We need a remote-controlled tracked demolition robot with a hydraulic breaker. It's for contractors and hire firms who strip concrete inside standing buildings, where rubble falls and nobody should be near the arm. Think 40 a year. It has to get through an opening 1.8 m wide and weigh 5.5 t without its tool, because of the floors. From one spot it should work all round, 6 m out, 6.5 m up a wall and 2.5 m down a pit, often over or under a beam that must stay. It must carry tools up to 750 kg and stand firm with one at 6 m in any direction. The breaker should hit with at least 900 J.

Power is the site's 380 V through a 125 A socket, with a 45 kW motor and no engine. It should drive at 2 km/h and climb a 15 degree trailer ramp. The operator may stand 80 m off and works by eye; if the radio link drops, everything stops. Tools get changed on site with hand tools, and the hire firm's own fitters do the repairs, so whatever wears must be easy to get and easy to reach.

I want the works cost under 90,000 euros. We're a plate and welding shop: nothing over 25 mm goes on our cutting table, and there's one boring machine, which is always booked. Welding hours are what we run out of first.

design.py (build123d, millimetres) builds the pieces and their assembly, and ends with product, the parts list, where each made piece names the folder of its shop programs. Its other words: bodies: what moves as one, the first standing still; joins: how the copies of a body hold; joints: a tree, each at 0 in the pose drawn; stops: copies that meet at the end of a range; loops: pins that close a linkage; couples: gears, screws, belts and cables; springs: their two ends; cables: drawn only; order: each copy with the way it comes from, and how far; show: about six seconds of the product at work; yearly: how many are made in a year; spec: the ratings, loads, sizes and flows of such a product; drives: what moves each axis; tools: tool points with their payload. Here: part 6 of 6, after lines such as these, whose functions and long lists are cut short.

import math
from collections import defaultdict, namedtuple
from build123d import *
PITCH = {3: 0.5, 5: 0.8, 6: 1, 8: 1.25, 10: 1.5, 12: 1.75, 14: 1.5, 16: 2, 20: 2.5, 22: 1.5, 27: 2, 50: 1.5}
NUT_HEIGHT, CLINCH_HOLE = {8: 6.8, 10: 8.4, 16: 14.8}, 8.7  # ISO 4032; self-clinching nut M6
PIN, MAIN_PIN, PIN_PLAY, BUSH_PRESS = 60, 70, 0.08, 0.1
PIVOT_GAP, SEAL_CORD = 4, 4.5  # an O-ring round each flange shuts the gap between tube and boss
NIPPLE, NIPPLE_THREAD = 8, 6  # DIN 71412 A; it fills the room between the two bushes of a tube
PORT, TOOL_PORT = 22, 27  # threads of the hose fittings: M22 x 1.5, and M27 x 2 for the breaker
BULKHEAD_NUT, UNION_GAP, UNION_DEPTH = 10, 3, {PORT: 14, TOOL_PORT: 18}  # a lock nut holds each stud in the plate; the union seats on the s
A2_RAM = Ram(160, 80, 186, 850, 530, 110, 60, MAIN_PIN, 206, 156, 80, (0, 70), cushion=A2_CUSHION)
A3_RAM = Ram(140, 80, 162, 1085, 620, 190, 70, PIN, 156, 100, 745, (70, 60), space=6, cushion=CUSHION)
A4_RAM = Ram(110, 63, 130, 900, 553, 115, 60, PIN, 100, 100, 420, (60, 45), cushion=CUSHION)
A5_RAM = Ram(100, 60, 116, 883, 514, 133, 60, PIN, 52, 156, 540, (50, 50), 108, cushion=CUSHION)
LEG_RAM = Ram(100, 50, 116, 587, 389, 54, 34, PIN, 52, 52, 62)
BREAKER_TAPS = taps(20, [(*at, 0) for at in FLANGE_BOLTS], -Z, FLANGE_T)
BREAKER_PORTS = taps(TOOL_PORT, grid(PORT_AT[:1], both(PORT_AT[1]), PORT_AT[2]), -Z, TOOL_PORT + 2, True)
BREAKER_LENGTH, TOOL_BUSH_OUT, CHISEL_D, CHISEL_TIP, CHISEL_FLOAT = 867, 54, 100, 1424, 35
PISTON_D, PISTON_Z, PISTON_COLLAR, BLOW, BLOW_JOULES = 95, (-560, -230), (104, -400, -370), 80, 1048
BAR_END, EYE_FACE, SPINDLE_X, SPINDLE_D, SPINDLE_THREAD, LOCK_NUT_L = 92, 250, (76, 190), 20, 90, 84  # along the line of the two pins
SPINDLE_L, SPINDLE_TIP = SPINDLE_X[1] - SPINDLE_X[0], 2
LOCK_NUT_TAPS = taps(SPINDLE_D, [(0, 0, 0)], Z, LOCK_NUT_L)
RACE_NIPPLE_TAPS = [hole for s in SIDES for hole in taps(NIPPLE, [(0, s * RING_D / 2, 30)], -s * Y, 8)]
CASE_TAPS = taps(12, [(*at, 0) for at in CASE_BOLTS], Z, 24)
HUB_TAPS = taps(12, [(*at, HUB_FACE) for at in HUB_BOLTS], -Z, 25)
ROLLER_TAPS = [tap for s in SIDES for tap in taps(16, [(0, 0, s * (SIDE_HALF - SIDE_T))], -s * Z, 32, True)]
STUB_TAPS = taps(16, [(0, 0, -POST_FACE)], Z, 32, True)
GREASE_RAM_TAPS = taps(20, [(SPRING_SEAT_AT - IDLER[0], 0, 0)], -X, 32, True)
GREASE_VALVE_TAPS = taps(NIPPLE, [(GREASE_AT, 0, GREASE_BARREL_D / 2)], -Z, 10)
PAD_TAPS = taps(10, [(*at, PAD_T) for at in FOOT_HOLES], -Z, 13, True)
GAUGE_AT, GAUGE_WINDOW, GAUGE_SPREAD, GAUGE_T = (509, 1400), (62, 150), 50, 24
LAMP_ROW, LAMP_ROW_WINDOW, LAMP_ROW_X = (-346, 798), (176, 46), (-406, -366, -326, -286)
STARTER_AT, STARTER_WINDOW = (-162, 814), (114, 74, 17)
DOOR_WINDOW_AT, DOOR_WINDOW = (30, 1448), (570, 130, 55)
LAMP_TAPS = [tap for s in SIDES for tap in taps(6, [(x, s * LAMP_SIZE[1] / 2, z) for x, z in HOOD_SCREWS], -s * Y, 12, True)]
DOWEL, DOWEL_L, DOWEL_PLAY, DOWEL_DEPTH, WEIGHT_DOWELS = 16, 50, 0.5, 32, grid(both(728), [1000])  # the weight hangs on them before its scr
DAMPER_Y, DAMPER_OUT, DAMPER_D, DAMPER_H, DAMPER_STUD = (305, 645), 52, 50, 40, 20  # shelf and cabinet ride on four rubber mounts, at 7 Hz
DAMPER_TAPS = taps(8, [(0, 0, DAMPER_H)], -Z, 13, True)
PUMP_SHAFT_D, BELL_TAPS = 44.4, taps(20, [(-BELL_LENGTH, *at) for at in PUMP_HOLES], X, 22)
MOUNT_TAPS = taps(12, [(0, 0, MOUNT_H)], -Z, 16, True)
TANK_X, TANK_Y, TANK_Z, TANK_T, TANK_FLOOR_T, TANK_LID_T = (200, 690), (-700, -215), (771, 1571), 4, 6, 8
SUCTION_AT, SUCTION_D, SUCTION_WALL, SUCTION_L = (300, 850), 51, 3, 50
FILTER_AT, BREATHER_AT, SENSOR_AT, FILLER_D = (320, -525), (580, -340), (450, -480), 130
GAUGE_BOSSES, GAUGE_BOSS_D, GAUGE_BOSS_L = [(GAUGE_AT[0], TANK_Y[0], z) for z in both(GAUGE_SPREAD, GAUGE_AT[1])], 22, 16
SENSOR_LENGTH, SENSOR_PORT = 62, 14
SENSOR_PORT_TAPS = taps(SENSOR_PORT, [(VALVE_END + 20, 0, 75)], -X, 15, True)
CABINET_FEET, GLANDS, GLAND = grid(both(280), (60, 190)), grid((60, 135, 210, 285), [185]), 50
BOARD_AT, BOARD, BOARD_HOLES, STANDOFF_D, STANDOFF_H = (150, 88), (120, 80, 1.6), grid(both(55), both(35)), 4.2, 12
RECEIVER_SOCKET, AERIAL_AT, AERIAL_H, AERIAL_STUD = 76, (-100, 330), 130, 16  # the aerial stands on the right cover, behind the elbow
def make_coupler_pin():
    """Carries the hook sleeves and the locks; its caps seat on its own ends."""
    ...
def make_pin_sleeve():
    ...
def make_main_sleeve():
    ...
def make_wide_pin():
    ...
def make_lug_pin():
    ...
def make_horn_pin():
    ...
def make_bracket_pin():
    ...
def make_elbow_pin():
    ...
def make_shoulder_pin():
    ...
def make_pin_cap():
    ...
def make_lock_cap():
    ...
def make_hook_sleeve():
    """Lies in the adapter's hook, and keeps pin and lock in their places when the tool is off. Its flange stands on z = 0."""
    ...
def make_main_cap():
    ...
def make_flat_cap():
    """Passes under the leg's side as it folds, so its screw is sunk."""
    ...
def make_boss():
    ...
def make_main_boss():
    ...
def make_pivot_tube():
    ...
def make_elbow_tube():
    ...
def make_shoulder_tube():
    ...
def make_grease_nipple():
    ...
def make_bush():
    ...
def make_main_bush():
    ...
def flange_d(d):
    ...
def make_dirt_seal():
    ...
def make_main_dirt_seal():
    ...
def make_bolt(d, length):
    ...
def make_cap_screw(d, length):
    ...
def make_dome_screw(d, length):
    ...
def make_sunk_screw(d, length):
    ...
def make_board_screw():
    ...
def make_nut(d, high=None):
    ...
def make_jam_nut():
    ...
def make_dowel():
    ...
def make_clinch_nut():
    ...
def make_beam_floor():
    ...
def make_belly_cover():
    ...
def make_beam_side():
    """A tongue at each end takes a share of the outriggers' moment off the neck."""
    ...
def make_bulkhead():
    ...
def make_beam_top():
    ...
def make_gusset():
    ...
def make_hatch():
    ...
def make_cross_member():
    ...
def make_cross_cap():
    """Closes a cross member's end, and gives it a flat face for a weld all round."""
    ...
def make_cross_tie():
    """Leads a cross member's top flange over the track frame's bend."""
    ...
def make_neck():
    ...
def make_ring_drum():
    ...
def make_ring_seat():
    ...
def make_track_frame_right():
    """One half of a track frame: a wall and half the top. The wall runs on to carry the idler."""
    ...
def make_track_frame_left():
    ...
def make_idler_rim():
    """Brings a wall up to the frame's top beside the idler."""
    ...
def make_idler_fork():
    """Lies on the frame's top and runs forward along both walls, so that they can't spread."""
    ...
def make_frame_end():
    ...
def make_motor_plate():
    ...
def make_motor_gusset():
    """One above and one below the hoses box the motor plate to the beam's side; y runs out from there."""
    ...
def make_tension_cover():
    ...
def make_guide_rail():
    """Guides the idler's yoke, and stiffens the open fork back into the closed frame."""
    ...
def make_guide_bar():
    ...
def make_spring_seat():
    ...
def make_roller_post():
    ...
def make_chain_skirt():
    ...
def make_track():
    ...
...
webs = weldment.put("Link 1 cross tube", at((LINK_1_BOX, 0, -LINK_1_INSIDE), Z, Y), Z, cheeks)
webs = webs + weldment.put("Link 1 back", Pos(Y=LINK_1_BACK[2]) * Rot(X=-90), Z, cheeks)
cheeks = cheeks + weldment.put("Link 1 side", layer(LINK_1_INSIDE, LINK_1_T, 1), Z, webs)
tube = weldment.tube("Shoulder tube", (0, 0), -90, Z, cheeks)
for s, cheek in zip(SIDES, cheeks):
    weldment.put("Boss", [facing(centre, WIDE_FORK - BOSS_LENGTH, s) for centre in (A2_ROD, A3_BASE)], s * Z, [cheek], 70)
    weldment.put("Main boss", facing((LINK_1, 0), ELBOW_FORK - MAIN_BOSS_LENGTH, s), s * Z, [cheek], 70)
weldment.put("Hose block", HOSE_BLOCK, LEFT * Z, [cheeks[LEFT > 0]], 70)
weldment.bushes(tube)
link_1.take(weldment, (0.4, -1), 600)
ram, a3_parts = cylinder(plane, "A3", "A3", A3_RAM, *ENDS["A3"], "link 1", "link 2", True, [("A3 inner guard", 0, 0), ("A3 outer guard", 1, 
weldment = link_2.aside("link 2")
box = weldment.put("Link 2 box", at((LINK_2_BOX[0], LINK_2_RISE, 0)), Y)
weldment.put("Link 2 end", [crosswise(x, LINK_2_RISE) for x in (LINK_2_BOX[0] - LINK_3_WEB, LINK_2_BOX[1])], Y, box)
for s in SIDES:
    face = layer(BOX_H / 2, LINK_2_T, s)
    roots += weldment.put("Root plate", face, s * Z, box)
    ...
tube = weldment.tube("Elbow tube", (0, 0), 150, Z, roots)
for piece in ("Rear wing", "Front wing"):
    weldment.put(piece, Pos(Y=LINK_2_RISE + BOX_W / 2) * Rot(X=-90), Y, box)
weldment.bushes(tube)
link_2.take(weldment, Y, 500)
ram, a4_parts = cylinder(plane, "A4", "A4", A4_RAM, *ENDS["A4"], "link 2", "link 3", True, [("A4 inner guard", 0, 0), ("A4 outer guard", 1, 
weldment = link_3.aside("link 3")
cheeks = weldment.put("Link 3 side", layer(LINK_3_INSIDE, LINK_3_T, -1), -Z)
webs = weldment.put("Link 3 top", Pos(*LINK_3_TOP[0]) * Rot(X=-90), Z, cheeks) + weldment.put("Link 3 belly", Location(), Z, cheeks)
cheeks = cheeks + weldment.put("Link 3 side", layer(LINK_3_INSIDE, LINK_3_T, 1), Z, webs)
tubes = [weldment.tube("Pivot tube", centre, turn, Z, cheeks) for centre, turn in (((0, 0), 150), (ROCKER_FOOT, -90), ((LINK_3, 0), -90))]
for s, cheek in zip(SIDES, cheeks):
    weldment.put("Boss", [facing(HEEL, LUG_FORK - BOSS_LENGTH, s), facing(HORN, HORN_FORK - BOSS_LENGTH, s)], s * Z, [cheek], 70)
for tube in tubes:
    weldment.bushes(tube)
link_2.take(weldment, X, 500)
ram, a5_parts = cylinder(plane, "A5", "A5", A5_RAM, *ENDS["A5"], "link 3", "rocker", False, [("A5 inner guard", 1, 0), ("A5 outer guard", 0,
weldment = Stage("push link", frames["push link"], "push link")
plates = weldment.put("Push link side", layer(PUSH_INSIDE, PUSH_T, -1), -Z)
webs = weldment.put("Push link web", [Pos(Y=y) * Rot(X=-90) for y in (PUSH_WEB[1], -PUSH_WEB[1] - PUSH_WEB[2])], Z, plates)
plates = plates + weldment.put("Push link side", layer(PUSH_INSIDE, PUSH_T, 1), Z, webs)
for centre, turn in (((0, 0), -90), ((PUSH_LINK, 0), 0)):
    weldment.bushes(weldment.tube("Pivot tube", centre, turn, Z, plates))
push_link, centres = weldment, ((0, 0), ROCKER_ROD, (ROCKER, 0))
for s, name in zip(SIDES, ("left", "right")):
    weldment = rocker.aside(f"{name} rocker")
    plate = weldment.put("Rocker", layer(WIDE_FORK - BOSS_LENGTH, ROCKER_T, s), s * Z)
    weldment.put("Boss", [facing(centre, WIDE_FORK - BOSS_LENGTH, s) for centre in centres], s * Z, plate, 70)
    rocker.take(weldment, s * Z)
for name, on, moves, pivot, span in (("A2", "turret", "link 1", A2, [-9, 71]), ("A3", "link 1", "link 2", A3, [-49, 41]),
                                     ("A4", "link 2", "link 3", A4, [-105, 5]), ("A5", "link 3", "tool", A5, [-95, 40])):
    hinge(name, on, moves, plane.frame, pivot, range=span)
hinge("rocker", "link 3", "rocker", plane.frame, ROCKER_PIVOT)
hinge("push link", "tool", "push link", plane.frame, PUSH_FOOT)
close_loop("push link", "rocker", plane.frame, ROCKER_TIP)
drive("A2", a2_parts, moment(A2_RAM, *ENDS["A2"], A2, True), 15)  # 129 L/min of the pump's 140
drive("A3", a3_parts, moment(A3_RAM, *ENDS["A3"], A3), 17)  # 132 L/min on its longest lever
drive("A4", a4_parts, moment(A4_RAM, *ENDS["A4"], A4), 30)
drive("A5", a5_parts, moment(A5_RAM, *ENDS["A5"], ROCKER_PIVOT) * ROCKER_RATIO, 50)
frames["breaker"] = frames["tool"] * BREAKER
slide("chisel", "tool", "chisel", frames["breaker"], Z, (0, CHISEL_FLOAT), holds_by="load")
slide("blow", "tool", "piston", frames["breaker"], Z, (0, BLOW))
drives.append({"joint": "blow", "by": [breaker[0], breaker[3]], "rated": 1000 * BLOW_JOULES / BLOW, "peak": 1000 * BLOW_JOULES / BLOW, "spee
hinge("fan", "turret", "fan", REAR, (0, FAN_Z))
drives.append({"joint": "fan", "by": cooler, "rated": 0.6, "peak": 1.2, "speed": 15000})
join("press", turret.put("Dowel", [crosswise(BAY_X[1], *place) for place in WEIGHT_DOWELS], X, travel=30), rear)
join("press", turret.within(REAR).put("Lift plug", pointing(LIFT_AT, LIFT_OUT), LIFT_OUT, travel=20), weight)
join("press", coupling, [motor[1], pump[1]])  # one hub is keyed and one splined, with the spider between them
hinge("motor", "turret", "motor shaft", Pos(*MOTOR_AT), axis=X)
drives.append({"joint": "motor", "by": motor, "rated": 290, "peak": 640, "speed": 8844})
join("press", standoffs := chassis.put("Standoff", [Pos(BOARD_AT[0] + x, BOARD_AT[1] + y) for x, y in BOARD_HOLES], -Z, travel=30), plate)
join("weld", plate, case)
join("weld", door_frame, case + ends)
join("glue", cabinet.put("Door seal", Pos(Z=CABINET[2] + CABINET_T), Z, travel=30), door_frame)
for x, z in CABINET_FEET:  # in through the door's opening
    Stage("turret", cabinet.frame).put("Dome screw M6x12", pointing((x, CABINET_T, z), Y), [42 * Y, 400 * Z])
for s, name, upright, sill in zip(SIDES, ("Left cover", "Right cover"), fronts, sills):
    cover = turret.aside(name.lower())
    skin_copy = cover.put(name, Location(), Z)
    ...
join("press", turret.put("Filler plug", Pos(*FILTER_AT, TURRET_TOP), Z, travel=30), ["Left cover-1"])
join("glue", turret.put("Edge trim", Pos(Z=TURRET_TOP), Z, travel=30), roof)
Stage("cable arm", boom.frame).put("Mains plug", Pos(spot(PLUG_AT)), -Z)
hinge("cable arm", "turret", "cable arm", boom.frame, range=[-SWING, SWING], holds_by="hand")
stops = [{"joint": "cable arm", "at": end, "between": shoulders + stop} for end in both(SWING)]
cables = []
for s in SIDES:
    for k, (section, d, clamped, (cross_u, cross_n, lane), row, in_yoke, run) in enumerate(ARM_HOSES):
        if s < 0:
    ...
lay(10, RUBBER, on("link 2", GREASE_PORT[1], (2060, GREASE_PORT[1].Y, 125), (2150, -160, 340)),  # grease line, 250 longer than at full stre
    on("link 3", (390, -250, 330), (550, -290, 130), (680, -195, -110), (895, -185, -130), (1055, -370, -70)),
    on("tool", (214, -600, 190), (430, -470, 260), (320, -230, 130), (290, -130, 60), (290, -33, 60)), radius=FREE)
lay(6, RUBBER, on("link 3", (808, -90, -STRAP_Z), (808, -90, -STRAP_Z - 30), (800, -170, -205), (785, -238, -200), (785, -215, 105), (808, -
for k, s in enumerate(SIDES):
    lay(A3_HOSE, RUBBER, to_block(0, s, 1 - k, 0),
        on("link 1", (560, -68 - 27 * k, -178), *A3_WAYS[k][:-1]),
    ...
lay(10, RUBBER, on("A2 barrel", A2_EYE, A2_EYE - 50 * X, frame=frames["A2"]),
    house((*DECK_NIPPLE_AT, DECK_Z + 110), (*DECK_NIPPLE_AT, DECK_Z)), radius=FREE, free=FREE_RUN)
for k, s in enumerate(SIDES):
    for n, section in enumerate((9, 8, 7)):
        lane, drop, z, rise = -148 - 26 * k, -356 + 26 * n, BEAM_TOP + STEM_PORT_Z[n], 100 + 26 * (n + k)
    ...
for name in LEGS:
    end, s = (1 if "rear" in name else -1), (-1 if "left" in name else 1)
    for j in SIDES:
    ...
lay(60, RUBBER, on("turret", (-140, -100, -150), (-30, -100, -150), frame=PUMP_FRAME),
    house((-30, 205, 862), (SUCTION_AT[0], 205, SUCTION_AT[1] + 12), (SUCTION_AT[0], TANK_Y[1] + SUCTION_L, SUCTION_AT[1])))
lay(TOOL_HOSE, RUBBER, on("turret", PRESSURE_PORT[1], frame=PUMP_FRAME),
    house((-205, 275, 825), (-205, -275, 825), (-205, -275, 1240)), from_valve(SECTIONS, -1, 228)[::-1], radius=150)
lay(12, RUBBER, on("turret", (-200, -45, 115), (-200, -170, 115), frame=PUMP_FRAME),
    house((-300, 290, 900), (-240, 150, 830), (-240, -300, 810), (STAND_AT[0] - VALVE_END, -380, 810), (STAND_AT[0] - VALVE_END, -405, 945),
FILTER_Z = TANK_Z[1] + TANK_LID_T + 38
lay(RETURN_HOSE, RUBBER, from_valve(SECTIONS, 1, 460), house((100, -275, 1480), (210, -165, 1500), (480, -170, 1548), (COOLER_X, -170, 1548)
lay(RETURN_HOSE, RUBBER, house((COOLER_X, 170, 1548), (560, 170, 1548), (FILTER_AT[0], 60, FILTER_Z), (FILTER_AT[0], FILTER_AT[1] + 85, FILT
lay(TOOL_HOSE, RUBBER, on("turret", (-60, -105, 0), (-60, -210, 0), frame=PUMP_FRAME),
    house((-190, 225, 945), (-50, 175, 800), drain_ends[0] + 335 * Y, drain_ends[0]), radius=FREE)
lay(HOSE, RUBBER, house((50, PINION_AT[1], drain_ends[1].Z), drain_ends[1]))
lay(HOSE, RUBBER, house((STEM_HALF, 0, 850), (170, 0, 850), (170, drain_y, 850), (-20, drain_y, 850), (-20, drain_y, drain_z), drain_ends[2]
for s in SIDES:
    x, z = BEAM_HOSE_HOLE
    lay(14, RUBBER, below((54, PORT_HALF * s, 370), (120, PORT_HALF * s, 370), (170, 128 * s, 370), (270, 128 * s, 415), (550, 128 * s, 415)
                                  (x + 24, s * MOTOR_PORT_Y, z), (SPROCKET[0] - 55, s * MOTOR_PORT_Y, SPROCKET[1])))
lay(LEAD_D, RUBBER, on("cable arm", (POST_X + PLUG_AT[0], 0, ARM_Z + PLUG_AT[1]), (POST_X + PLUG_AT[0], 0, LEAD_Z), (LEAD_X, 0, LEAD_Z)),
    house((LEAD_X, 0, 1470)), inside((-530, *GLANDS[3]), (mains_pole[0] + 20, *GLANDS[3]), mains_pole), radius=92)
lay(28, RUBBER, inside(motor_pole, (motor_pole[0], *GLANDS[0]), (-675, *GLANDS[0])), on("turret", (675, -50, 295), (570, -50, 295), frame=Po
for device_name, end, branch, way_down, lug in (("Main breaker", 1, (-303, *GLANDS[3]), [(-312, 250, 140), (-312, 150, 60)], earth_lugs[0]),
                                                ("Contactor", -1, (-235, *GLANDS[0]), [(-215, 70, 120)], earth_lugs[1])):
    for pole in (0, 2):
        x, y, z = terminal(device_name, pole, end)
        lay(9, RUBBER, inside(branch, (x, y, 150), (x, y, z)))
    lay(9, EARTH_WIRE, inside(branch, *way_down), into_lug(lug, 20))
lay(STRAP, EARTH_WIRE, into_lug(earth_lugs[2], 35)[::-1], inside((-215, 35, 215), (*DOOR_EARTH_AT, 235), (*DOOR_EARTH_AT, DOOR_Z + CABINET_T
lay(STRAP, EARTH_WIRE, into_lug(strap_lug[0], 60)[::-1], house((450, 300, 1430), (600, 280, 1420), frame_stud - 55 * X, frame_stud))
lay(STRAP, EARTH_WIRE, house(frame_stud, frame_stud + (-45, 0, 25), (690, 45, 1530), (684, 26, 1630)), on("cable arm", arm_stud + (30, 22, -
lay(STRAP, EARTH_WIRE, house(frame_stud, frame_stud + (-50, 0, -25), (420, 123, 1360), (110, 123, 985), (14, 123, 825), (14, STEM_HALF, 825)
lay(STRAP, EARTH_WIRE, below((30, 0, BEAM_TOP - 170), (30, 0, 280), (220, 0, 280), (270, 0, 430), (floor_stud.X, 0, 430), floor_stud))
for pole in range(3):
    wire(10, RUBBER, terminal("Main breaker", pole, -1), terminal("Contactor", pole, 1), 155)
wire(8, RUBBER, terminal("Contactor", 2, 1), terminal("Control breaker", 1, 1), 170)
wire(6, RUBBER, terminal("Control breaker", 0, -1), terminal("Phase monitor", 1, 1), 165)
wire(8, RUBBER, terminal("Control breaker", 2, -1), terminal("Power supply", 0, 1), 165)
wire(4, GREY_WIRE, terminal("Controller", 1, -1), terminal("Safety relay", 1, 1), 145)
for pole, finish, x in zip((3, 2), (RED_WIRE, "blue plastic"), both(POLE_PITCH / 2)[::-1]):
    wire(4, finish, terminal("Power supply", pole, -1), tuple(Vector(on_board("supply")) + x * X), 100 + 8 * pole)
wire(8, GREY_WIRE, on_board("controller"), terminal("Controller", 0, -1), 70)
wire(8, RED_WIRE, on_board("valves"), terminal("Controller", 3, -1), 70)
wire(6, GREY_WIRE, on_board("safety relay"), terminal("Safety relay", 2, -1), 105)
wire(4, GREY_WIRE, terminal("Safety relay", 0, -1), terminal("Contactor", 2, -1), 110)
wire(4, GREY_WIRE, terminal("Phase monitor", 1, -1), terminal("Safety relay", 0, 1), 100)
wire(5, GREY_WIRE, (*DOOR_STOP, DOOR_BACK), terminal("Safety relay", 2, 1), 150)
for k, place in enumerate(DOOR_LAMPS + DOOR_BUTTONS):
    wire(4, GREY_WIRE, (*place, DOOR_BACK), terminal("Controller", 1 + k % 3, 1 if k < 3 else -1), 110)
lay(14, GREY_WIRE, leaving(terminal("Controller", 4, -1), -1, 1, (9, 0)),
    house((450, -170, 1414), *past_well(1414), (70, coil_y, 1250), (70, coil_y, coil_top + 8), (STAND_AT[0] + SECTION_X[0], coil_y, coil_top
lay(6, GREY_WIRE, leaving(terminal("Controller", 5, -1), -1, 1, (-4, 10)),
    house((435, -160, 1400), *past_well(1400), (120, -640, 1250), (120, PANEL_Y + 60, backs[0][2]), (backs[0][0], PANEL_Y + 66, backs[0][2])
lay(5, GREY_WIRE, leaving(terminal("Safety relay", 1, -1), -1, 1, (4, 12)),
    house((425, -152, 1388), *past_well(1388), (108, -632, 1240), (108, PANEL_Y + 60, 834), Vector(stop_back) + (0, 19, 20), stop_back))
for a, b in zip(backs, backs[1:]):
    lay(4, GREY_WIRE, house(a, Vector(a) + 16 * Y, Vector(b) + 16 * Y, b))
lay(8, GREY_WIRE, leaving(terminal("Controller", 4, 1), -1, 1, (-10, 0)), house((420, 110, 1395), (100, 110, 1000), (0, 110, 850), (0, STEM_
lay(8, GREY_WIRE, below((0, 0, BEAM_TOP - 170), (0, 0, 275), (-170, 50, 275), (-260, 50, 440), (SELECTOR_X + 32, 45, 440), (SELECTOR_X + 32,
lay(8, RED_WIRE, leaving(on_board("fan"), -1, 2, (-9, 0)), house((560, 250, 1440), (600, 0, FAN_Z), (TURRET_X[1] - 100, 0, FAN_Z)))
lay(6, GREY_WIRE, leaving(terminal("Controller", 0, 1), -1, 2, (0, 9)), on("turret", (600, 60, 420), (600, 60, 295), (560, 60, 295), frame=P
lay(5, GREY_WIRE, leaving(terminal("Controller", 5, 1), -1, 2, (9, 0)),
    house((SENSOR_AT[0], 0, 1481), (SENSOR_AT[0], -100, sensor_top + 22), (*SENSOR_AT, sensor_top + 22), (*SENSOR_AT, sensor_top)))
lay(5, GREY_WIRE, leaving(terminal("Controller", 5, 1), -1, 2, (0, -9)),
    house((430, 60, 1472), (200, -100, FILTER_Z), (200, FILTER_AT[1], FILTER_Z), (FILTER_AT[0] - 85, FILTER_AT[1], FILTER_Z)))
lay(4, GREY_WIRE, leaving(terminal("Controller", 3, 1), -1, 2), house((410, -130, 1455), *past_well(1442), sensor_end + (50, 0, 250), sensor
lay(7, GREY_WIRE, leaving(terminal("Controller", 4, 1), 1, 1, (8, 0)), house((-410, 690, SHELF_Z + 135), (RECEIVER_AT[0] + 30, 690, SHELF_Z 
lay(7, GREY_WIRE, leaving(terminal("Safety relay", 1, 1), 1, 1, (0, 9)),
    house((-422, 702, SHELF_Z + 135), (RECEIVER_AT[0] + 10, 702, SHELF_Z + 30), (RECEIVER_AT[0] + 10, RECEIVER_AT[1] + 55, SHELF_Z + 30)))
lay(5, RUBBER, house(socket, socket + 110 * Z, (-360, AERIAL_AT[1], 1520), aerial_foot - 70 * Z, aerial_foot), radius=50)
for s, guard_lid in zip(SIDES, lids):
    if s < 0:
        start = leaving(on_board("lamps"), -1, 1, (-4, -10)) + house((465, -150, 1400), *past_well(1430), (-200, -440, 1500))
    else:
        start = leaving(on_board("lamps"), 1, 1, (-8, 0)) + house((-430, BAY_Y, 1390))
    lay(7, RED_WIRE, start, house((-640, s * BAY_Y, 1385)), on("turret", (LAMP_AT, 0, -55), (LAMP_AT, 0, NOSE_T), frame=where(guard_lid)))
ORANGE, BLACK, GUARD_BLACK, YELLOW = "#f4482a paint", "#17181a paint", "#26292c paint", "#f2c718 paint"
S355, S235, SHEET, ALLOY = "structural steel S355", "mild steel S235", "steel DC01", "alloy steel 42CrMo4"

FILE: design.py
MADE = {
    (S355, BLACK): "Beam floor, Beam side, Bulkhead, Beam top, Gusset, Cross member, Neck, Ring drum, Ring seat, Track frame left, "
                   "Track frame right, Frame end, Motor plate, Guide bar, Spring seat, Roller post, Chain skirt, Inner bracket, Outer bracket, "
                   "Cross cap, Cross tie, Motor gusset, Idler rim, Idler fork, Guide rail, Bracket flange, Lashing eye, Slew seat, "
                   "Bracket web, Deck, Deck ring, Front upright, Rear upright, Sill, Post ledge, Cable post, Torque arm, Motor cradle",
    (S235, BLACK): "Hatch, Belly cover, Bracket cover, Valve stand, Front guard, Guard lid, Guard chin, Cable arm, Arm sleeve, Arm stop, "
                   "Tank floor, Tank foot, Tank outer wall, Tank inner wall, Tank lid, Gauge boss, Port boss, Drain boss, Shelf hanger, Well top, Suction pipe, Shelf, "
                   "Tension cover, Arm tie, Tank cover, Tank baffle, Pin tunnel",
    (SHEET, BLACK): "Air scoop, Lamp hood, Side panel, Air baffle, Well left, Well right",
    (SHEET, ORANGE): "Left cover, Right cover, Brow, Roof",
    (SHEET, "light grey paint"): "Cabinet, Cabinet front end, Cabinet rear end, Door frame, Cabinet door",
    (S235, "light grey paint"): "Mounting plate",
    (S355, ORANGE): "Leg left, Leg right, Leg belly, Ear doubler, Toe plate, Foot, Knee cover, Knee stud, Arm cheek, Boss, Main boss, Pivot tube, Elbow tube, "
                    "Shoulder tube, Link 1 side, Link 1 cross tube, Link 1 back, Link 2 box, Link 2 end, Root plate, Lug plate, Fork plate, "
                    "Fork doubler, Hose plate, Hose yoke, Hose bar, Rear wing, Front wing, Link 3 side, Link 3 top, Link 3 belly, Rocker, "
                    "Push link side, Push link web, Pin cap, Main cap, Flat cap",
    (S355, GUARD_BLACK): "A2 guard, A3 inner guard, A3 outer guard, A4 inner guard, A4 outer guard, A5 inner guard, A5 outer guard, "
                         "Adapter plate, Adapter claw, Adapter rib",
    ("wear steel 450 HB", GUARD_BLACK): "Adapter cheek",
    (S355, "#b5a468 zinc steel"): "Lock bar, Lock eye, Lock slide, Lock spindle, Lock cap",
    ("steel C45", "#b5a468 zinc steel"): "Lock nut",
    ("steel C45", "steel"): "Pin sleeve, Main sleeve",
    (ALLOY, "steel"): "Hook sleeve, Coupler pin, Wide pin, Lug pin, Horn pin, Bracket pin, Elbow pin, Shoulder pin",
    ("phosphor bronze", "bronze"): "Bush, Main bush",
    ("acetal (POM)", "black plastic"): "Guard slide",
    ("cast iron", BLACK): "Rear weight",
    ("FR4", "green plastic"): "Relay board",
}
TRAVEL, IDLER_SET = "travel drive: 38 cm3 piston motor, 45:1 planetary gearbox, spring brake", "idler with yoke, recoil spring and grease tensioner"
RING, SLEW = "four-point ball slewing bearing 900, internal gear m6 z108", "slew drive: 36 cm3 piston motor, 20:1 planetary gearbox, spring brake, pinion m6 z18"
HAMMER, MOTOR = "hydraulic breaker 1048 J: percussion cylinder, piston and 100 mm moil point", "induction motor IEC 225M B35 380 V 45 kW 1474 rpm with thermistors"
PUMP, COOLER = "load-sensing axial piston pump 95 cm3, 140 L/min, 24 MPa, with 45 kW power limiter", "oil cooler with bypass valve and fan motor 24 V 200 W"
SWIVEL = "hydraulic swivel, 6 ways and a drain, with slip ring 24 V 6 x 5 A and an earth ring"
BOUGHT = {  # name: what it is, finish, material, kg
    "Track": ("steel track chain, pitch 135, 34 links with 300 triple-grouser shoes and bolt-on rubber pads", "#1c1d1f paint", "steel", 290),
    "Sprocket": ("track sprocket, 17 teeth", BLACK, "steel", 15),
    "Travel motor": (TRAVEL, BLACK, "steel", 38), "Travel hub": (TRAVEL, BLACK, "steel", 32),
    "Idler": (IDLER_SET, BLACK, "steel", 32), "Idler yoke": (IDLER_SET, BLACK, "steel", 18), "Recoil spring": (IDLER_SET, BLACK, "steel", 9),
    "Tensioner": (IDLER_SET, BLACK, "steel", 6), "Grease ram": (IDLER_SET, "steel", "steel", 1.3),
    "Roller": ("sealed track roller", BLACK, "steel", 6.5), "Roller shaft": ("sealed track roller", BLACK, "steel", 2.5),
    "Top roller": ("sealed carrier roller", BLACK, "steel", 3), "Top roller stub": ("sealed carrier roller", BLACK, "steel", 0.9),
    "Foot pad": ("rubber outrigger pad on a steel core", "black rubber", "rubber", 3),
    "Inner race": (RING, "blackened steel", "steel", 100), "Outer race": (RING, BLACK, "steel", 80),
    "Slew drive": (SLEW, "dark grey paint", "steel", 48), "Slew pinion": (SLEW, "steel", "steel", 8),
    "Swivel body": (SWIVEL, "yellow paint", "cast iron", 18), "Swivel stem": (SWIVEL, "steel", "steel", 20),
    "Selector block": ("outrigger selector block, four on-off valves, coils 24 V 30 W", "zinc steel", "steel", 16),
    "Breaker": (HAMMER, YELLOW, "cast iron", 384), "Tool bush": (HAMMER, "blackened steel", "steel", 8), "Chisel": (HAMMER, "blackened steel", "steel", 44),
    "Piston": (HAMMER, "steel", "steel", 18.7),
    "Hose end": ("crimped hose end, stud M22x1.5 with its seal", "zinc steel", "steel", 0.25), "Union end": ("crimped hose end, union nut M22x1.5, 24 degree cone with O-ring", "zinc steel", "steel", 0.25),
    "Bulkhead end": ("crimped hose end, bulkhead stud M22x1.5 with 24 degree seat", "zinc steel", "steel", 0.3),
    "Bulkhead nut": ("bulkhead lock nut M22x1.5", "zinc steel", "steel", 0.03), "Tool bulkhead nut": ("bulkhead lock nut M27x2", "zinc steel", "steel", 0.04),
    "Hose block": ("six-way hose clamp DIN 3015 on its weld plate", BLACK, "steel", 0.9),
    "Tool hose end": ("crimped hose end DN19, stud M27x2", "zinc steel", "steel", 0.4),
    "Tool bulkhead end": ("crimped hose end DN19, bulkhead stud M27x2 with 24 degree seat", "zinc steel", "steel", 0.5),
    "Drain plug": ("drain plug M22x1.5 with bonded seal", "zinc steel", "steel", 0.09), "Quick coupling": ("flat-face quick coupling DN19", "zinc steel", "steel", 1.2),
    "Spare coupling": ("quick coupling DN12 with dust caps", "red plastic", "steel", 0.5), "Hose clip": ("hose clamp 26", "aluminium", "aluminium", 0.15),
    "Grease nipple": ("grease nipple DIN 71412 A M8", "zinc steel", "steel", 0.005),
    "Motor": (MOTOR, "#2f5c9c paint", "cast iron", 235), "Motor rotor": (MOTOR, "steel", "steel", 90),
    "Coupling": ("jaw coupling, bores 60 keyed and SAE D splined", "steel", "steel", 9), "Bell housing": ("bell housing FF400 to SAE D", "aluminium", "aluminium", 12),
    "Pump": (PUMP, "dark grey paint", "cast iron", 54), "Pump shaft": (PUMP, "steel", "steel", 2.4),
    "Rubber mount": ("captive anti-vibration mount 70 x 40 M12, 3 kN, with interlocking steel cups", "black rubber", "rubber", 0.5),
    "Shelf mount": ("captive anti-vibration mount 50 x 40 M8, 45 N/mm, with interlocking steel cups", "black rubber", "rubber", 0.2),
    "Swivel collar": ("rubber drive collar for the swivel", "black rubber", "rubber", 0.04),
    "Lift plug": ("rubber blanking plug 20", "black rubber", "rubber", 0.005),
    "Dowel": (f"dowel pin ISO 8734 {DOWEL} m6 x {DOWEL_L}", "steel", "steel", 0.08),
    "Deck plug": ("rubber blanking plug 40", "black rubber", "rubber", 0.03), "Filler plug": ("rubber blanking plug 130", "black rubber", "rubber", 0.1),
    "Tank gasket": ("NBR flange gasket 150 x 204", "black rubber", "rubber NBR", 0.04), "Door seal": ("self-adhesive closed-cell EPDM foam strip, 6 thick", "black rubber", "foam", 0.05),
    "Valve bank": ("load-sensing proportional valve bank, 10 sections, coils 24 V 20 W", "#3a4a66 paint", "cast iron", 58),
    "Pressure sensor": ("pressure transmitter 40 MPa M14x1.5, 24 V, 4 to 20 mA", "stainless steel", "stainless steel", 0.1),
    "Cooler": (COOLER, BLACK, "aluminium", 26), "Cooler fan": (COOLER, "black plastic", "PA6", 1.2),
    "Return filter": ("tank-top return filter 250 L/min with its gasket and a blockage switch", "aluminium", "aluminium", 4),
    "Breather": ("tank breather M22x1.5", "black plastic", "PA6", 0.2), "Oil sensor": ("oil level and temperature sensor 24 V", "brass", "brass", 0.4),
    "Level gauge": ("oil level gauge, 100 centres", "light grey plastic", "PA6", 0.15), "Banjo bolt": ("banjo bolt M10 with its seals", "zinc steel", "steel", 0.03),
    "Work lamp": ("LED work lamp 24 V 30 W", "dark grey plastic", "aluminium", 0.7),
    "Main breaker": ("moulded-case circuit breaker and isolator 400 V 125 A with earth-leakage release", "dark grey plastic", "PA6", 2),
    "Isolator handle": ("door-coupled rotary handle with shaft", "red plastic", "PA6", 0.2),
    "Control breaker": ("miniature circuit breaker, 3 poles, 400 V 6 A", "white plastic", "PA6", 0.35),
    "Contactor": ("contactor 400 V 95 A with overload relay, coil 24 V", "white plastic", "PA6", 2.6),
    "Phase monitor": ("phase monitor relay 400 V", "light grey plastic", "PC", 0.15), "Safety relay": ("two-channel safety relay 24 V 6 A", "yellow plastic", "PC", 0.2),
    "Power supply": ("power supply 400 V to 24 V 30 A", "aluminium", "aluminium", 1.8),
    "Controller": ("sealed CAN controller 24 V, 24 current-regulated outputs", "black plastic", "aluminium", 1.2),
    "Receiver": ("CAN radio receiver 24 V with two safety stop relays, range 100 m", "yellow plastic", "PA6", 0.9),
    "Aerial": ("flexible stub aerial 433 MHz, panel stud M22x1.5, with its coaxial lead and TNC plug", "black plastic", "PA6", 0.12),
    "Pilot lamp": ("pilot lamp 22 mm 24 V 0.5 W", "red plastic", "PC", 0.03), "On button": ("push button 22 mm 24 V, green", "green plastic", "PC", 0.04),
    "Off button": ("push button 22 mm 24 V, red, two break contacts", "red plastic", "PC", 0.04), "Stop button": ("emergency stop button 22 mm, 60 palm head, two channels", "red plastic", "PC", 0.06),
    "Cable lug": ("tinned copper tube lug M8, 16 to 25 mm2", "zinc steel", "copper", 0.012),
    "Pilot nut": ("lock nut M22", "black plastic", "PA6", 0.004), "Edge trim": ("rubber edge trim", "black rubber", "rubber", 0.04),
    **{f"{name} trim": (f"rubber edge trim, {length} long", "black rubber", "rubber", length / 1e4)
       for name, length in (("Gauge", 370), ("Lamp", 400), ("Starter", 350), ("Door", 1300))},
    "Cable gland": ("cable gland M50x1.5 with cord grip", "black plastic", "PA6", 0.07), "Gland nut": ("lock nut M50x1.5", "black plastic", "PA6", 0.01),
    "Lead clamp": ("cable clamp DIN 3015, bore 30, on its weld plate", BLACK, "steel", 0.15),
    "Mains plug": ("plug IEC 60309 400 V 125 A", "white plastic", "PA6", 1.5),
}
for kind, ram, barrel_kg, rod_kg in (("A2", A2_RAM, 62, 44), ("A3", A3_RAM, 58, 48), ("A4", A4_RAM, 36, 26), ("A5", A5_RAM, 30, 25), ("Leg", LEG_RAM, 18, 14)):
    what = f"hydraulic cylinder {ram.bore}/{ram.rod} x {ram.stroke}, 24 MPa, with load-holding valve and bushed, sealed eyes"
    if ram.cushion:
        what += f", cushioned over {ram.cushion} at both ends"
    BOUGHT |= {f"{kind} barrel": (what, GUARD_BLACK, "steel", barrel_kg), f"{kind} rod": (what, "chrome", "steel", rod_kg)}


def thread(d, start, end, male=False):
    return {"male": male, "d": d, "pitch": PITCH[d], "from": listed(Vector(start)), "to": listed(Vector(end))}


def female(*groups):
    return [thread(hole.d, hole.mouth, hole.mouth + hole.into * hole.depth) for group in groups for hole in group]

THREADS = {
    "Travel motor": female(CASE_TAPS), "Travel hub": female(HUB_TAPS), "Grease ram": female(GREASE_RAM_TAPS), "Tensioner": female(GREASE_VALVE_TAPS),
    "Roller shaft": female(ROLLER_TAPS),
    "Top roller stub": female(STUB_TAPS), "Foot pad": female(PAD_TAPS), "Outer race": female(RACE_NIPPLE_TAPS),
    "Breaker": female(BREAKER_TAPS, BREAKER_PORTS), "Bell housing": female(BELL_TAPS),
    "Rubber mount": female(MOUNT_TAPS) + [thread(12, (0, 0, 0), (0, 0, -20), True)], "Work lamp": female(LAMP_TAPS),
    "Shelf mount": female(DAMPER_TAPS) + [thread(8, (0, 0, 0), (0, 0, -DAMPER_STUD), True)],
    "Lock nut": female(LOCK_NUT_TAPS), "Lock spindle": [thread(SPINDLE_D, (0, 0, SPINDLE_L - SPINDLE_THREAD), (0, 0, SPINDLE_L), True)],
    "Banjo bolt": [thread(10, (0, 0, 6 - GAUGE_T), (0, 0, -GAUGE_T - GAUGE_BOSS_L), True)],
    "Grease nipple": [thread(NIPPLE, (0, 0, 0), (0, 0, -NIPPLE_THREAD), True)],
    "Valve bank": female(SENSOR_PORT_TAPS), "Pressure sensor": [thread(SENSOR_PORT, (0, 0, 0), (0, 0, -12), True)],
    **{name: [thread(d, (0, 0, 0), (0, 0, length))] for name, d, length in (
        ("Pilot nut", 22, 8), ("Gland nut", GLAND, 8), ("Bulkhead nut", PORT, BULKHEAD_NUT), ("Tool bulkhead nut", TOOL_PORT, BULKHEAD_NUT),
        ("Union end", PORT, UNION_DEPTH[PORT]), ("Spare coupling", PORT, UNION_DEPTH[PORT]), ("Quick coupling", TOOL_PORT, UNION_DEPTH[TOOL_PORT]))},
    **{name: [thread(d, (0, 0, 0), (0, 0, -length), True)] for names, d, length in (
        ("Pilot lamp, On button, Off button, Stop button, Isolator handle", 22, 22), ("Cable gland", GLAND, 15), ("Aerial", 22, AERIAL_STUD),
        ("Hose end, Drain plug, Breather, Oil sensor", PORT, PORT), ("Bulkhead end", PORT, bulkhead_reach(PORT)),
        ("Tool hose end", TOOL_PORT, TOOL_PORT), ("Tool bulkhead end", TOOL_PORT, bulkhead_reach(TOOL_PORT))) for name in names.split(", ")},
}
for kind, ram in (("A2", A2_RAM), ("A3", A3_RAM), ("A4", A4_RAM), ("A5", A5_RAM), ("Leg", LEG_RAM)):
    THREADS |= {f"{kind} barrel": female(eye_taps(ram, False)), f"{kind} rod": female(eye_taps(ram, True))}
for kind, ram, outer_on_rod in (("A3", A3_RAM, True), ("A4", A4_RAM, True), ("A5", A5_RAM, False)):
    THREADS[f"{kind} barrel"] += female(pad_taps(ram, False, guard_face(ram, not outer_on_rod)))
    THREADS[f"{kind} rod"] += female(pad_taps(ram, True, guard_face(ram, outer_on_rod)))
THREADS["A2 rod"] += female(pad_taps(A2_RAM, True, guard_face(A2_RAM, False)))

pieces = {name: {"folder": name.lower().replace(" ", "_"), "material": material, "finish": finish}
          for (material, finish), names in MADE.items() for name in names.split(", ")}
pieces |= {name: {"bought": what, "finish": finish, "material": material, "grams": round(kg * 1000)} for name, (what, finish, material, kg) in BOUGHT.items()}
pieces |= {name: {"bought": f"{standard} {name.split()[-1]}", "finish": "blackened steel" if kind == "Cap screw" else "zinc steel"}
           for name in places for kind, standard in SCREWS.items() if name.startswith(kind + " M")}
pieces |= {f"Nut M{d}": {"bought": f"ISO4032 M{d}"} for d in NUT_HEIGHT}
pieces |= {name: {"bought": f"ORING {flange_d(d)}x{SEAL_CORD}", "finish": "black rubber", "material": "rubber NBR"} for name, d in (("Dirt seal", PIN), ("Main dirt seal", MAIN_PIN))}
pieces |= {"Jam nut": {"bought": f"ISO4035 M{SPINDLE_D}"}, "Washer M8": {"bought": "ISO7089 M8"}, "Clinch nut": {"bought": "CLINCH M6"}, "Standoff": {"bought": f"STANDOFF M3x{STANDOFF_H}"}}
for name, threads in THREADS.items():
    pieces[name]["threads"] = threads


def copies(name, piece):
    return [place * piece for place in places[name]]


if __name__ == "__main__":
    assembly = Compound(children=[
        *copies("Beam floor", make_beam_floor()),  # Beam floor
        *copies("Cross member", make_cross_member()),  # Cross member
        *copies("Cross cap", make_cross_cap()),  # Cross cap
        *copies("Neck", make_neck()),  # Neck
        *copies("Beam side", make_beam_side()),  # Beam side
        *copies("Bulkhead", make_bulkhead()),  # Bulkhead
        *copies("Beam top", make_beam_top()),  # Beam top
        *copies("Gusset", make_gusset()),  # Gusset
        *copies("Ring drum", make_ring_drum()),  # Ring drum
        *copies("Ring seat", make_ring_seat()),  # Ring seat
        *copies("Track frame left", make_track_frame_left()),  # Track frame left
        *copies("Guide rail", make_guide_rail()),  # Guide rail
        *copies("Guide bar", make_guide_bar()),  # Guide bar
        *copies("Idler rim", make_idler_rim()),  # Idler rim
        *copies("Idler fork", make_idler_fork()),  # Idler fork
        *copies("Track frame right", make_track_frame_right()),  # Track frame right
        *copies("Spring seat", make_spring_seat()),  # Spring seat
        *copies("Frame end", make_frame_end()),  # Frame end
        *copies("Motor plate", make_motor_plate()),  # Motor plate
        *copies("Roller post", make_roller_post()),  # Roller post
        *copies("Cross tie", make_cross_tie()),  # Cross tie
        *copies("Motor gusset", make_motor_gusset()),  # Motor gusset
        *copies("Inner bracket", make_inner_bracket()),  # Inner bracket
        *copies("Bracket web", make_bracket_web()),  # Bracket web
        *copies("Bracket flange", make_bracket_flange()),  # Bracket flange
        *copies("Outer bracket", make_outer_bracket()),  # Outer bracket
        *copies("Lashing eye", make_lashing_eye()),  # Lashing eye
        *copies("Pivot tube", make_pivot_tube()),  # Pivot tube
        *copies("Boss", make_boss()),  # Boss
        *copies("Idler", make_idler()),  # Idler
        *copies("Idler yoke", make_idler_yoke()),  # Idler yoke
        *copies("Recoil spring", make_recoil_spring()),  # Recoil spring
        *copies("Tensioner", make_tensioner()),  # Tensioner
        *copies("Grease ram", make_grease_ram()),  # Grease ram
        *copies("Bolt M20x50", make_bolt(20, 50)),  # Bolt M20x50
        *copies("Grease nipple", make_grease_nipple()),  # Grease nipple
        *copies("Tension cover", make_tension_cover()),  # Tension cover
        *copies("Bolt M8x16", make_bolt(8, 16)),  # Bolt M8x16
        *copies("Roller", make_roller()),  # Roller
        *copies("Roller shaft", make_roller_shaft()),  # Roller shaft
        *copies("Bolt M16x35", make_bolt(16, 35)),  # Bolt M16x35
        *copies("Chain skirt", make_chain_skirt()),  # Chain skirt
        *copies("Bolt M10x20", make_bolt(10, 20)),  # Bolt M10x20
        *copies("Top roller", make_top_roller()),  # Top roller
        *copies("Top roller stub", make_top_roller_stub()),  # Top roller stub
        *copies("Bolt M16x45", make_bolt(16, 45)),  # Bolt M16x45
        *copies("Travel motor", make_travel_motor()),  # Travel motor
        *copies("Travel hub", make_travel_hub()),  # Travel hub
        *copies("Cap screw M12x45", make_cap_screw(12, 45)),  # Cap screw M12x45
        *copies("Sprocket", make_sprocket()),  # Sprocket
        *copies("Cap screw M12x50", make_cap_screw(12, 50)),  # Cap screw M12x50
        *copies("Track", make_track()),  # Track
        *copies("Bush", make_bush()),  # Bush
        *copies("Dirt seal", make_dirt_seal()),  # Dirt seal
        *copies("Leg barrel", make_leg_barrel()),  # Leg barrel
        *copies("Leg rod", make_leg_rod()),  # Leg rod
        *copies("Bracket pin", make_bracket_pin()),  # Bracket pin
        *copies("Pin sleeve", make_pin_sleeve()),  # Pin sleeve
        *copies("Flat cap", make_flat_cap()),  # Flat cap
        *copies("Sunk screw M12x30", make_sunk_screw(12, 30)),  # Sunk screw M12x30
        *copies("Leg left", make_leg_left()),  # Leg left
        *copies("Ear doubler", make_ear_doubler()),  # Ear doubler
        *copies("Leg belly", make_leg_belly()),  # Leg belly
        *copies("Leg right", make_leg_right()),  # Leg right
        *copies("Toe plate", make_toe_plate()),  # Toe plate
        *copies("Foot", make_foot()),  # Foot
        *copies("Knee stud", make_knee_stud()),  # Knee stud
        *copies("Foot pad", make_foot_pad()),  # Foot pad
        *copies("Bolt M10x30", make_bolt(10, 30)),  # Bolt M10x30
        *copies("Wide pin", make_wide_pin()),  # Wide pin
        *copies("Pin cap", make_pin_cap()),  # Pin cap
        *copies("Bolt M20x45", make_bolt(20, 45)),  # Bolt M20x45
        *copies("Knee cover", make_knee_cover()),  # Knee cover
        *copies("Dome screw M10x20", make_dome_screw(10, 20)),  # Dome screw M10x20
        *copies("Bracket cover", make_bracket_cover()),  # Bracket cover
        *copies("Bolt M8x20", make_bolt(8, 20)),  # Bolt M8x20
        *copies("Selector block", make_selector_block()),  # Selector block
        *copies("Cap screw M10x25", make_cap_screw(10, 25)),  # Cap screw M10x25
        *copies("Hatch", make_hatch()),  # Hatch
        *copies("Dome screw M8x16", make_dome_screw(8, 16)),  # Dome screw M8x16
        *copies("Swivel body", make_swivel_body()),  # Swivel body
        *copies("Swivel stem", make_swivel_stem()),  # Swivel stem
        *copies("Bolt M12x25", make_bolt(12, 25)),  # Bolt M12x25
        *copies("Belly cover", make_belly_cover()),  # Belly cover
        *copies("Inner race", make_inner_race()),  # Inner race
        *copies("Outer race", make_outer_race()),  # Outer race
        *copies("Cap screw M16x100", make_cap_screw(16, 100)),  # Cap screw M16x100
        *copies("Deck", make_deck()),  # Deck
        *copies("Deck ring", make_deck_ring()),  # Deck ring
        *copies("Slew seat", make_slew_seat()),  # Slew seat
        *copies("Rear upright", make_rear_upright()),  # Rear upright
        *copies("Air baffle", make_air_baffle()),  # Air baffle
        *copies("Arm cheek", make_arm_cheek()),  # Arm cheek
        *copies("Main boss", make_main_boss()),  # Main boss
        *copies("Front upright", make_front_upright()),  # Front upright
        *copies("Sill", make_sill()),  # Sill
        *copies("Valve stand", make_valve_stand()),  # Valve stand
        *copies("Post ledge", make_post_ledge()),  # Post ledge
        *copies("Cable post", make_cable_post()),  # Cable post
        *copies("Arm stop", make_arm_stop()),  # Arm stop
        *copies("Front guard", make_front_guard()),  # Front guard
        *copies("Guard lid", make_guard_lid()),  # Guard lid
        *copies("Clinch nut", make_clinch_nut()),  # Clinch nut
        *copies("Guard chin", make_guard_chin()),  # Guard chin
        *copies("Deck plug", make_deck_plug()),  # Deck plug
        *copies("Torque arm", make_torque_arm()),  # Torque arm
        *copies("Swivel collar", make_swivel_collar()),  # Swivel collar
        *copies("Slew drive", make_slew_drive()),  # Slew drive
        *copies("Slew pinion", make_slew_pinion()),  # Slew pinion
        *copies("Cap screw M16x40", make_cap_screw(16, 40)),  # Cap screw M16x40
        *copies("A2 barrel", make_a2_barrel()),  # A2 barrel
        *copies("A2 rod", make_a2_rod()),  # A2 rod
        *copies("A2 guard", make_a2_guard()),  # A2 guard
        *copies("Guard slide", make_guard_slide()),  # Guard slide
        *copies("Elbow pin", make_elbow_pin()),  # Elbow pin
        *copies("Main sleeve", make_main_sleeve()),  # Main sleeve
        *copies("Main cap", make_main_cap()),  # Main cap
        *copies("Link 1 side", make_link_1_side()),  # Link 1 side
        *copies("Link 1 cross tube", make_link_1_cross_tube()),  # Link 1 cross tube
        *copies("Link 1 back", make_link_1_back()),  # Link 1 back
        *copies("Shoulder tube", make_shoulder_tube()),  # Shoulder tube
        *copies("Hose block", make_hose_block()),  # Hose block
        *copies("Main bush", make_main_bush()),  # Main bush
        *copies("Main dirt seal", make_main_dirt_seal()),  # Main dirt seal
        *copies("Shoulder pin", make_shoulder_pin()),  # Shoulder pin
        *copies("A3 barrel", make_a3_barrel()),  # A3 barrel
        *copies("A3 rod", make_a3_rod()),  # A3 rod
        *copies("A3 inner guard", make_a3_inner_guard()),  # A3 inner guard
        *copies("A3 outer guard", make_a3_outer_guard()),  # A3 outer guard
        *copies("Link 2 box", make_link_2_box()),  # Link 2 box
        *copies("Link 2 end", make_link_2_end()),  # Link 2 end
        *copies("Root plate", make_root_plate()),  # Root plate
        *copies("Lug plate", make_lug_plate()),  # Lug plate
        *copies("Fork plate", make_fork_plate()),  # Fork plate
        *copies("Fork doubler", make_fork_doubler()),  # Fork doubler
        *copies("Hose plate", make_hose_plate()),  # Hose plate
        *copies("Hose yoke", make_hose_yoke()),  # Hose yoke
        *copies("Elbow tube", make_elbow_tube()),  # Elbow tube
        *copies("Rear wing", make_rear_wing()),  # Rear wing
        *copies("Front wing", make_front_wing()),  # Front wing
        *copies("Lug pin", make_lug_pin()),  # Lug pin
        *copies("A4 barrel", make_a4_barrel()),  # A4 barrel
        *copies("A4 rod", make_a4_rod()),  # A4 rod
        *copies("A4 inner guard", make_a4_inner_guard()),  # A4 inner guard
        *copies("A4 outer guard", make_a4_outer_guard()),  # A4 outer guard
        *copies("Link 3 side", make_link_3_side()),  # Link 3 side
        *copies("Link 3 top", make_link_3_top()),  # Link 3 top
        *copies("Link 3 belly", make_link_3_belly()),  # Link 3 belly
        *copies("A5 barrel", make_a5_barrel()),  # A5 barrel
        *copies("A5 rod", make_a5_rod()),  # A5 rod
        *copies("A5 inner guard", make_a5_inner_guard()),  # A5 inner guard
        *copies("A5 outer guard", make_a5_outer_guard()),  # A5 outer guard
        *copies("Horn pin", make_horn_pin()),  # Horn pin
        *copies("Push link side", make_push_link_side()),  # Push link side
        *copies("Push link web", make_push_link_web()),  # Push link web
        *copies("Rocker", make_rocker()),  # Rocker
        *copies("Adapter plate", make_adapter_plate()),  # Adapter plate
        *copies("Adapter cheek", make_adapter_cheek()),  # Adapter cheek
        *copies("Adapter claw", make_adapter_claw()),  # Adapter claw
        *copies("Adapter rib", make_adapter_rib()),  # Adapter rib
        *copies("Breaker", make_breaker()),  # Breaker
        *copies("Tool bush", make_tool_bush()),  # Tool bush
        *copies("Chisel", make_chisel()),  # Chisel
        *copies("Piston", make_piston()),  # Piston
        *copies("Bolt M20x70", make_bolt(20, 70)),  # Bolt M20x70
        *copies("Hook sleeve", make_hook_sleeve()),  # Hook sleeve
        *copies("Lock bar", make_lock_bar()),  # Lock bar
        *copies("Lock spindle", make_lock_spindle()),  # Lock spindle
        *copies("Jam nut", make_jam_nut()),  # Jam nut
        *copies("Lock nut", make_lock_nut()),  # Lock nut
        *copies("Lock eye", make_lock_eye()),  # Lock eye
        *copies("Lock slide", make_lock_slide()),  # Lock slide
        *copies("Cap screw M12x35", make_cap_screw(12, 35)),  # Cap screw M12x35
        *copies("Coupler pin", make_coupler_pin()),  # Coupler pin
        *copies("Lock cap", make_lock_cap()),  # Lock cap
        *copies("Cap screw M20x40", make_cap_screw(20, 40)),  # Cap screw M20x40
        *copies("Bulkhead end", make_bulkhead_end()),  # Bulkhead end
        *copies("Tool bulkhead end", make_tool_bulkhead_end()),  # Tool bulkhead end
        *copies("Bulkhead nut", make_bulkhead_nut()),  # Bulkhead nut
        *copies("Tool bulkhead nut", make_tool_bulkhead_nut()),  # Tool bulkhead nut
        *copies("Union end", make_union_end()),  # Union end
        *copies("Quick coupling", make_quick_coupling()),  # Quick coupling
        *copies("Spare coupling", make_spare_coupling()),  # Spare coupling
        *copies("Hose bar", make_hose_bar()),  # Hose bar
        *copies("Hose clip", make_hose_clip()),  # Hose clip
        *copies("Cap screw M8x45", make_cap_screw(8, 45)),  # Cap screw M8x45
        *copies("Tool hose end", make_tool_hose_end()),  # Tool hose end
        *copies("Cooler", make_cooler()),  # Cooler
        *copies("Cooler fan", make_cooler_fan()),  # Cooler fan
        *copies("Dowel", make_dowel()),  # Dowel
        *copies("Rear weight", make_rear_weight()),  # Rear weight
        *copies("Lift plug", make_lift_plug()),  # Lift plug
        *copies("Cap screw M12x40", make_cap_screw(12, 40)),  # Cap screw M12x40
        *copies("Tank floor", make_tank_floor()),  # Tank floor
        *copies("Tank foot", make_tank_foot()),  # Tank foot
        *copies("Tank outer wall", make_tank_outer_wall()),  # Tank outer wall
        *copies("Tank inner wall", make_tank_inner_wall()),  # Tank inner wall
        *copies("Gauge boss", make_gauge_boss()),  # Gauge boss
        *copies("Suction pipe", make_suction_pipe()),  # Suction pipe
        *copies("Tank baffle", make_tank_baffle()),  # Tank baffle
        *copies("Pin tunnel", make_pin_tunnel()),  # Pin tunnel
        *copies("Tank lid", make_tank_lid()),  # Tank lid
        *copies("Port boss", make_port_boss()),  # Port boss
        *copies("Drain boss", make_drain_boss()),  # Drain boss
        *copies("Drain plug", make_drain_plug()),  # Drain plug
        *copies("Hose end", make_hose_end()),  # Hose end
        *copies("Return filter", make_return_filter()),  # Return filter
        *copies("Tank gasket", make_tank_gasket()),  # Tank gasket
        *copies("Tank cover", make_tank_cover()),  # Tank cover
        *copies("Breather", make_breather()),  # Breather
        *copies("Oil sensor", make_oil_sensor()),  # Oil sensor
        *copies("Level gauge", make_level_gauge()),  # Level gauge
        *copies("Banjo bolt", make_banjo_bolt()),  # Banjo bolt
        *copies("Rubber mount", make_rubber_mount()),  # Rubber mount
        *copies("Motor", make_motor()),  # Motor
        *copies("Motor rotor", make_motor_rotor()),  # Motor rotor
        *copies("Motor cradle", make_motor_cradle()),  # Motor cradle
        *copies("Bolt M16x65", make_bolt(16, 65)),  # Bolt M16x65
        *copies("Nut M16", make_nut(16)),  # Nut M16
        *copies("Coupling", make_coupling()),  # Coupling
        *copies("Bell housing", make_bell_housing()),  # Bell housing
        *copies("Pump", make_pump()),  # Pump
        *copies("Pump shaft", make_pump_shaft()),  # Pump shaft
        *copies("Side panel", make_side_panel()),  # Side panel
        *copies("Pilot lamp", make_pilot_lamp()),  # Pilot lamp
        *copies("Pilot nut", make_pilot_nut()),  # Pilot nut
        *copies("Off button", make_push_button()),  # Off button
        *copies("On button", make_push_button()),  # On button
        *copies("Valve bank", make_valve_bank()),  # Valve bank
        *copies("Cap screw M10x30", make_cap_screw(10, 30)),  # Cap screw M10x30
        *copies("Nut M10", make_nut(10)),  # Nut M10
        *copies("Pressure sensor", make_pressure_sensor()),  # Pressure sensor
        *copies("Shelf hanger", make_shelf_hanger()),  # Shelf hanger
        *copies("Shelf mount", make_shelf_mount()),  # Shelf mount
        *copies("Shelf", make_shelf()),  # Shelf
        *copies("Cabinet", make_cabinet()),  # Cabinet
        *copies("Mounting plate", make_mounting_plate()),  # Mounting plate
        *copies("Standoff", make_standoff()),  # Standoff
        *copies("Cabinet front end", make_cabinet_front_end()),  # Cabinet front end
        *copies("Cabinet rear end", make_cabinet_rear_end()),  # Cabinet rear end
        *copies("Door frame", make_door_frame()),  # Door frame
        *copies("Cable gland", make_cable_gland()),  # Cable gland

        *copies("Gland nut", make_gland_nut()),  # Gland nut
        *copies("Relay board", make_relay_board()),  # Relay board
        *copies("Board screw M3x6", make_board_screw()),  # Board screw M3x6
        *copies("Main breaker", make_main_breaker()),  # Main breaker
        *copies("Cap screw M5x10", make_cap_screw(5, 10)),  # Cap screw M5x10
        *copies("Contactor", make_contactor()),  # Contactor
        *copies("Phase monitor", make_phase_monitor()),  # Phase monitor
        *copies("Safety relay", make_safety_relay()),  # Safety relay
        *copies("Control breaker", make_control_breaker()),  # Control breaker
        *copies("Power supply", make_power_supply()),  # Power supply
        *copies("Controller", make_controller()),  # Controller
        *copies("Cable lug", make_cable_lug()),  # Cable lug
        *copies("Bolt M8x40", make_bolt(8, 40)),  # Bolt M8x40
        *copies("Washer M8", make_washer()),  # Washer M8
        *copies("Nut M8", make_nut(8)),  # Nut M8
        *copies("Door seal", make_door_seal()),  # Door seal
        *copies("Dome screw M6x12", make_dome_screw(6, 12)),  # Dome screw M6x12
        *copies("Cabinet door", make_cabinet_door()),  # Cabinet door
        *copies("Stop button", make_stop_button()),  # Stop button
        *copies("Isolator handle", make_isolator_handle()),  # Isolator handle
        *copies("Dome screw M6x16", make_dome_screw(6, 16)),  # Dome screw M6x16
        *copies("Receiver", make_receiver()),  # Receiver
        *copies("Work lamp", make_work_lamp()),  # Work lamp
        *copies("Lamp hood", make_lamp_hood()),  # Lamp hood
        *copies("Well left", make_well_left()),  # Well left
        *copies("Well right", make_well_right()),  # Well right
        *copies("Well top", make_well_top()),  # Well top
        *copies("Left cover", make_left_cover()),  # Left cover
        *copies("Brow", make_brow()),  # Brow
        *copies("Air scoop", make_air_scoop()),  # Air scoop
        *copies("Gauge trim", window_trim(GAUGE_WINDOW)),  # Gauge trim
        *copies("Lamp trim", window_trim(LAMP_ROW_WINDOW)),  # Lamp trim
        *copies("Starter trim", window_trim(STARTER_WINDOW)),  # Starter trim
        *copies("Door trim", window_trim(DOOR_WINDOW)),  # Door trim
        *copies("Aerial", make_aerial()),  # Aerial
        *copies("Right cover", make_right_cover()),  # Right cover
        *copies("Filler plug", make_filler_plug()),  # Filler plug
        *copies("Roof", make_roof()),  # Roof
        *copies("Dome screw M10x16", make_dome_screw(10, 16)),  # Dome screw M10x16
        *copies("Edge trim", make_edge_trim()),  # Edge trim
        *copies("Cable arm", make_cable_arm()),  # Cable arm
        *copies("Arm sleeve", make_arm_sleeve()),  # Arm sleeve
        *copies("Arm tie", make_arm_tie()),  # Arm tie
        *copies("Lead clamp", make_lead_clamp()),  # Lead clamp
        *copies("Mains plug", make_mains_plug()),  # Mains plug
    ])

product = {
    "name": "Radio-controlled tracked demolition robot with hydraulic breaker",
    "yearly": 40,
    "pieces": pieces,
    "bodies": dict(bodies),
    "joins": joins,
    "joints": joints,
    "stops": stops,
    "loops": loops,
    "couples": couples,
    "springs": springs,
    "drives": drives,
    "tools": [{"on": "Adapter plate-1", "at": listed(point_of(frames["breaker"], (0, 0, -BREAKER_LENGTH / 2))), "payload_kg": 750}],
    "cables": cables,
    "order": order,
    "show": [
        *({"move": {"rear left leg": angle}, "seconds": 0.6} for angle in (45, 0)),
        {"move": {"slew": 35, "A2": 22, "A3": -20, "A4": -55, "A5": -15}, "seconds": 1.5},
        {"move": {"slew": -20, "A2": 36.5, "A3": -12, "A4": -22, "A5": -2.5}, "seconds": 1.5},
        *({"move": move, "seconds": 0.1} for move in ({"blow": BLOW, "chisel": CHISEL_FLOAT}, {"blow": 0}, {"chisel": CHISEL_FLOAT - 15}) * 4),
        {"move": {"slew": 0, "A2": 0, "A3": 0, "A4": 0, "A5": 0, "chisel": 0}, "seconds": 1.5},
    ],
    "spec": {"grams": 6_020_000, "volts": 380, "watts": 45000,
             "flows": [{"of": "oil", "bar": 0.1, "in": [FILTER_AT[0], FILTER_AT[1] + 80, FILTER_Z],
                        "out": [SUCTION_AT[0], TANK_Y[1] + SUCTION_L - 5, SUCTION_AT[1]], "bore": 30}]},
}
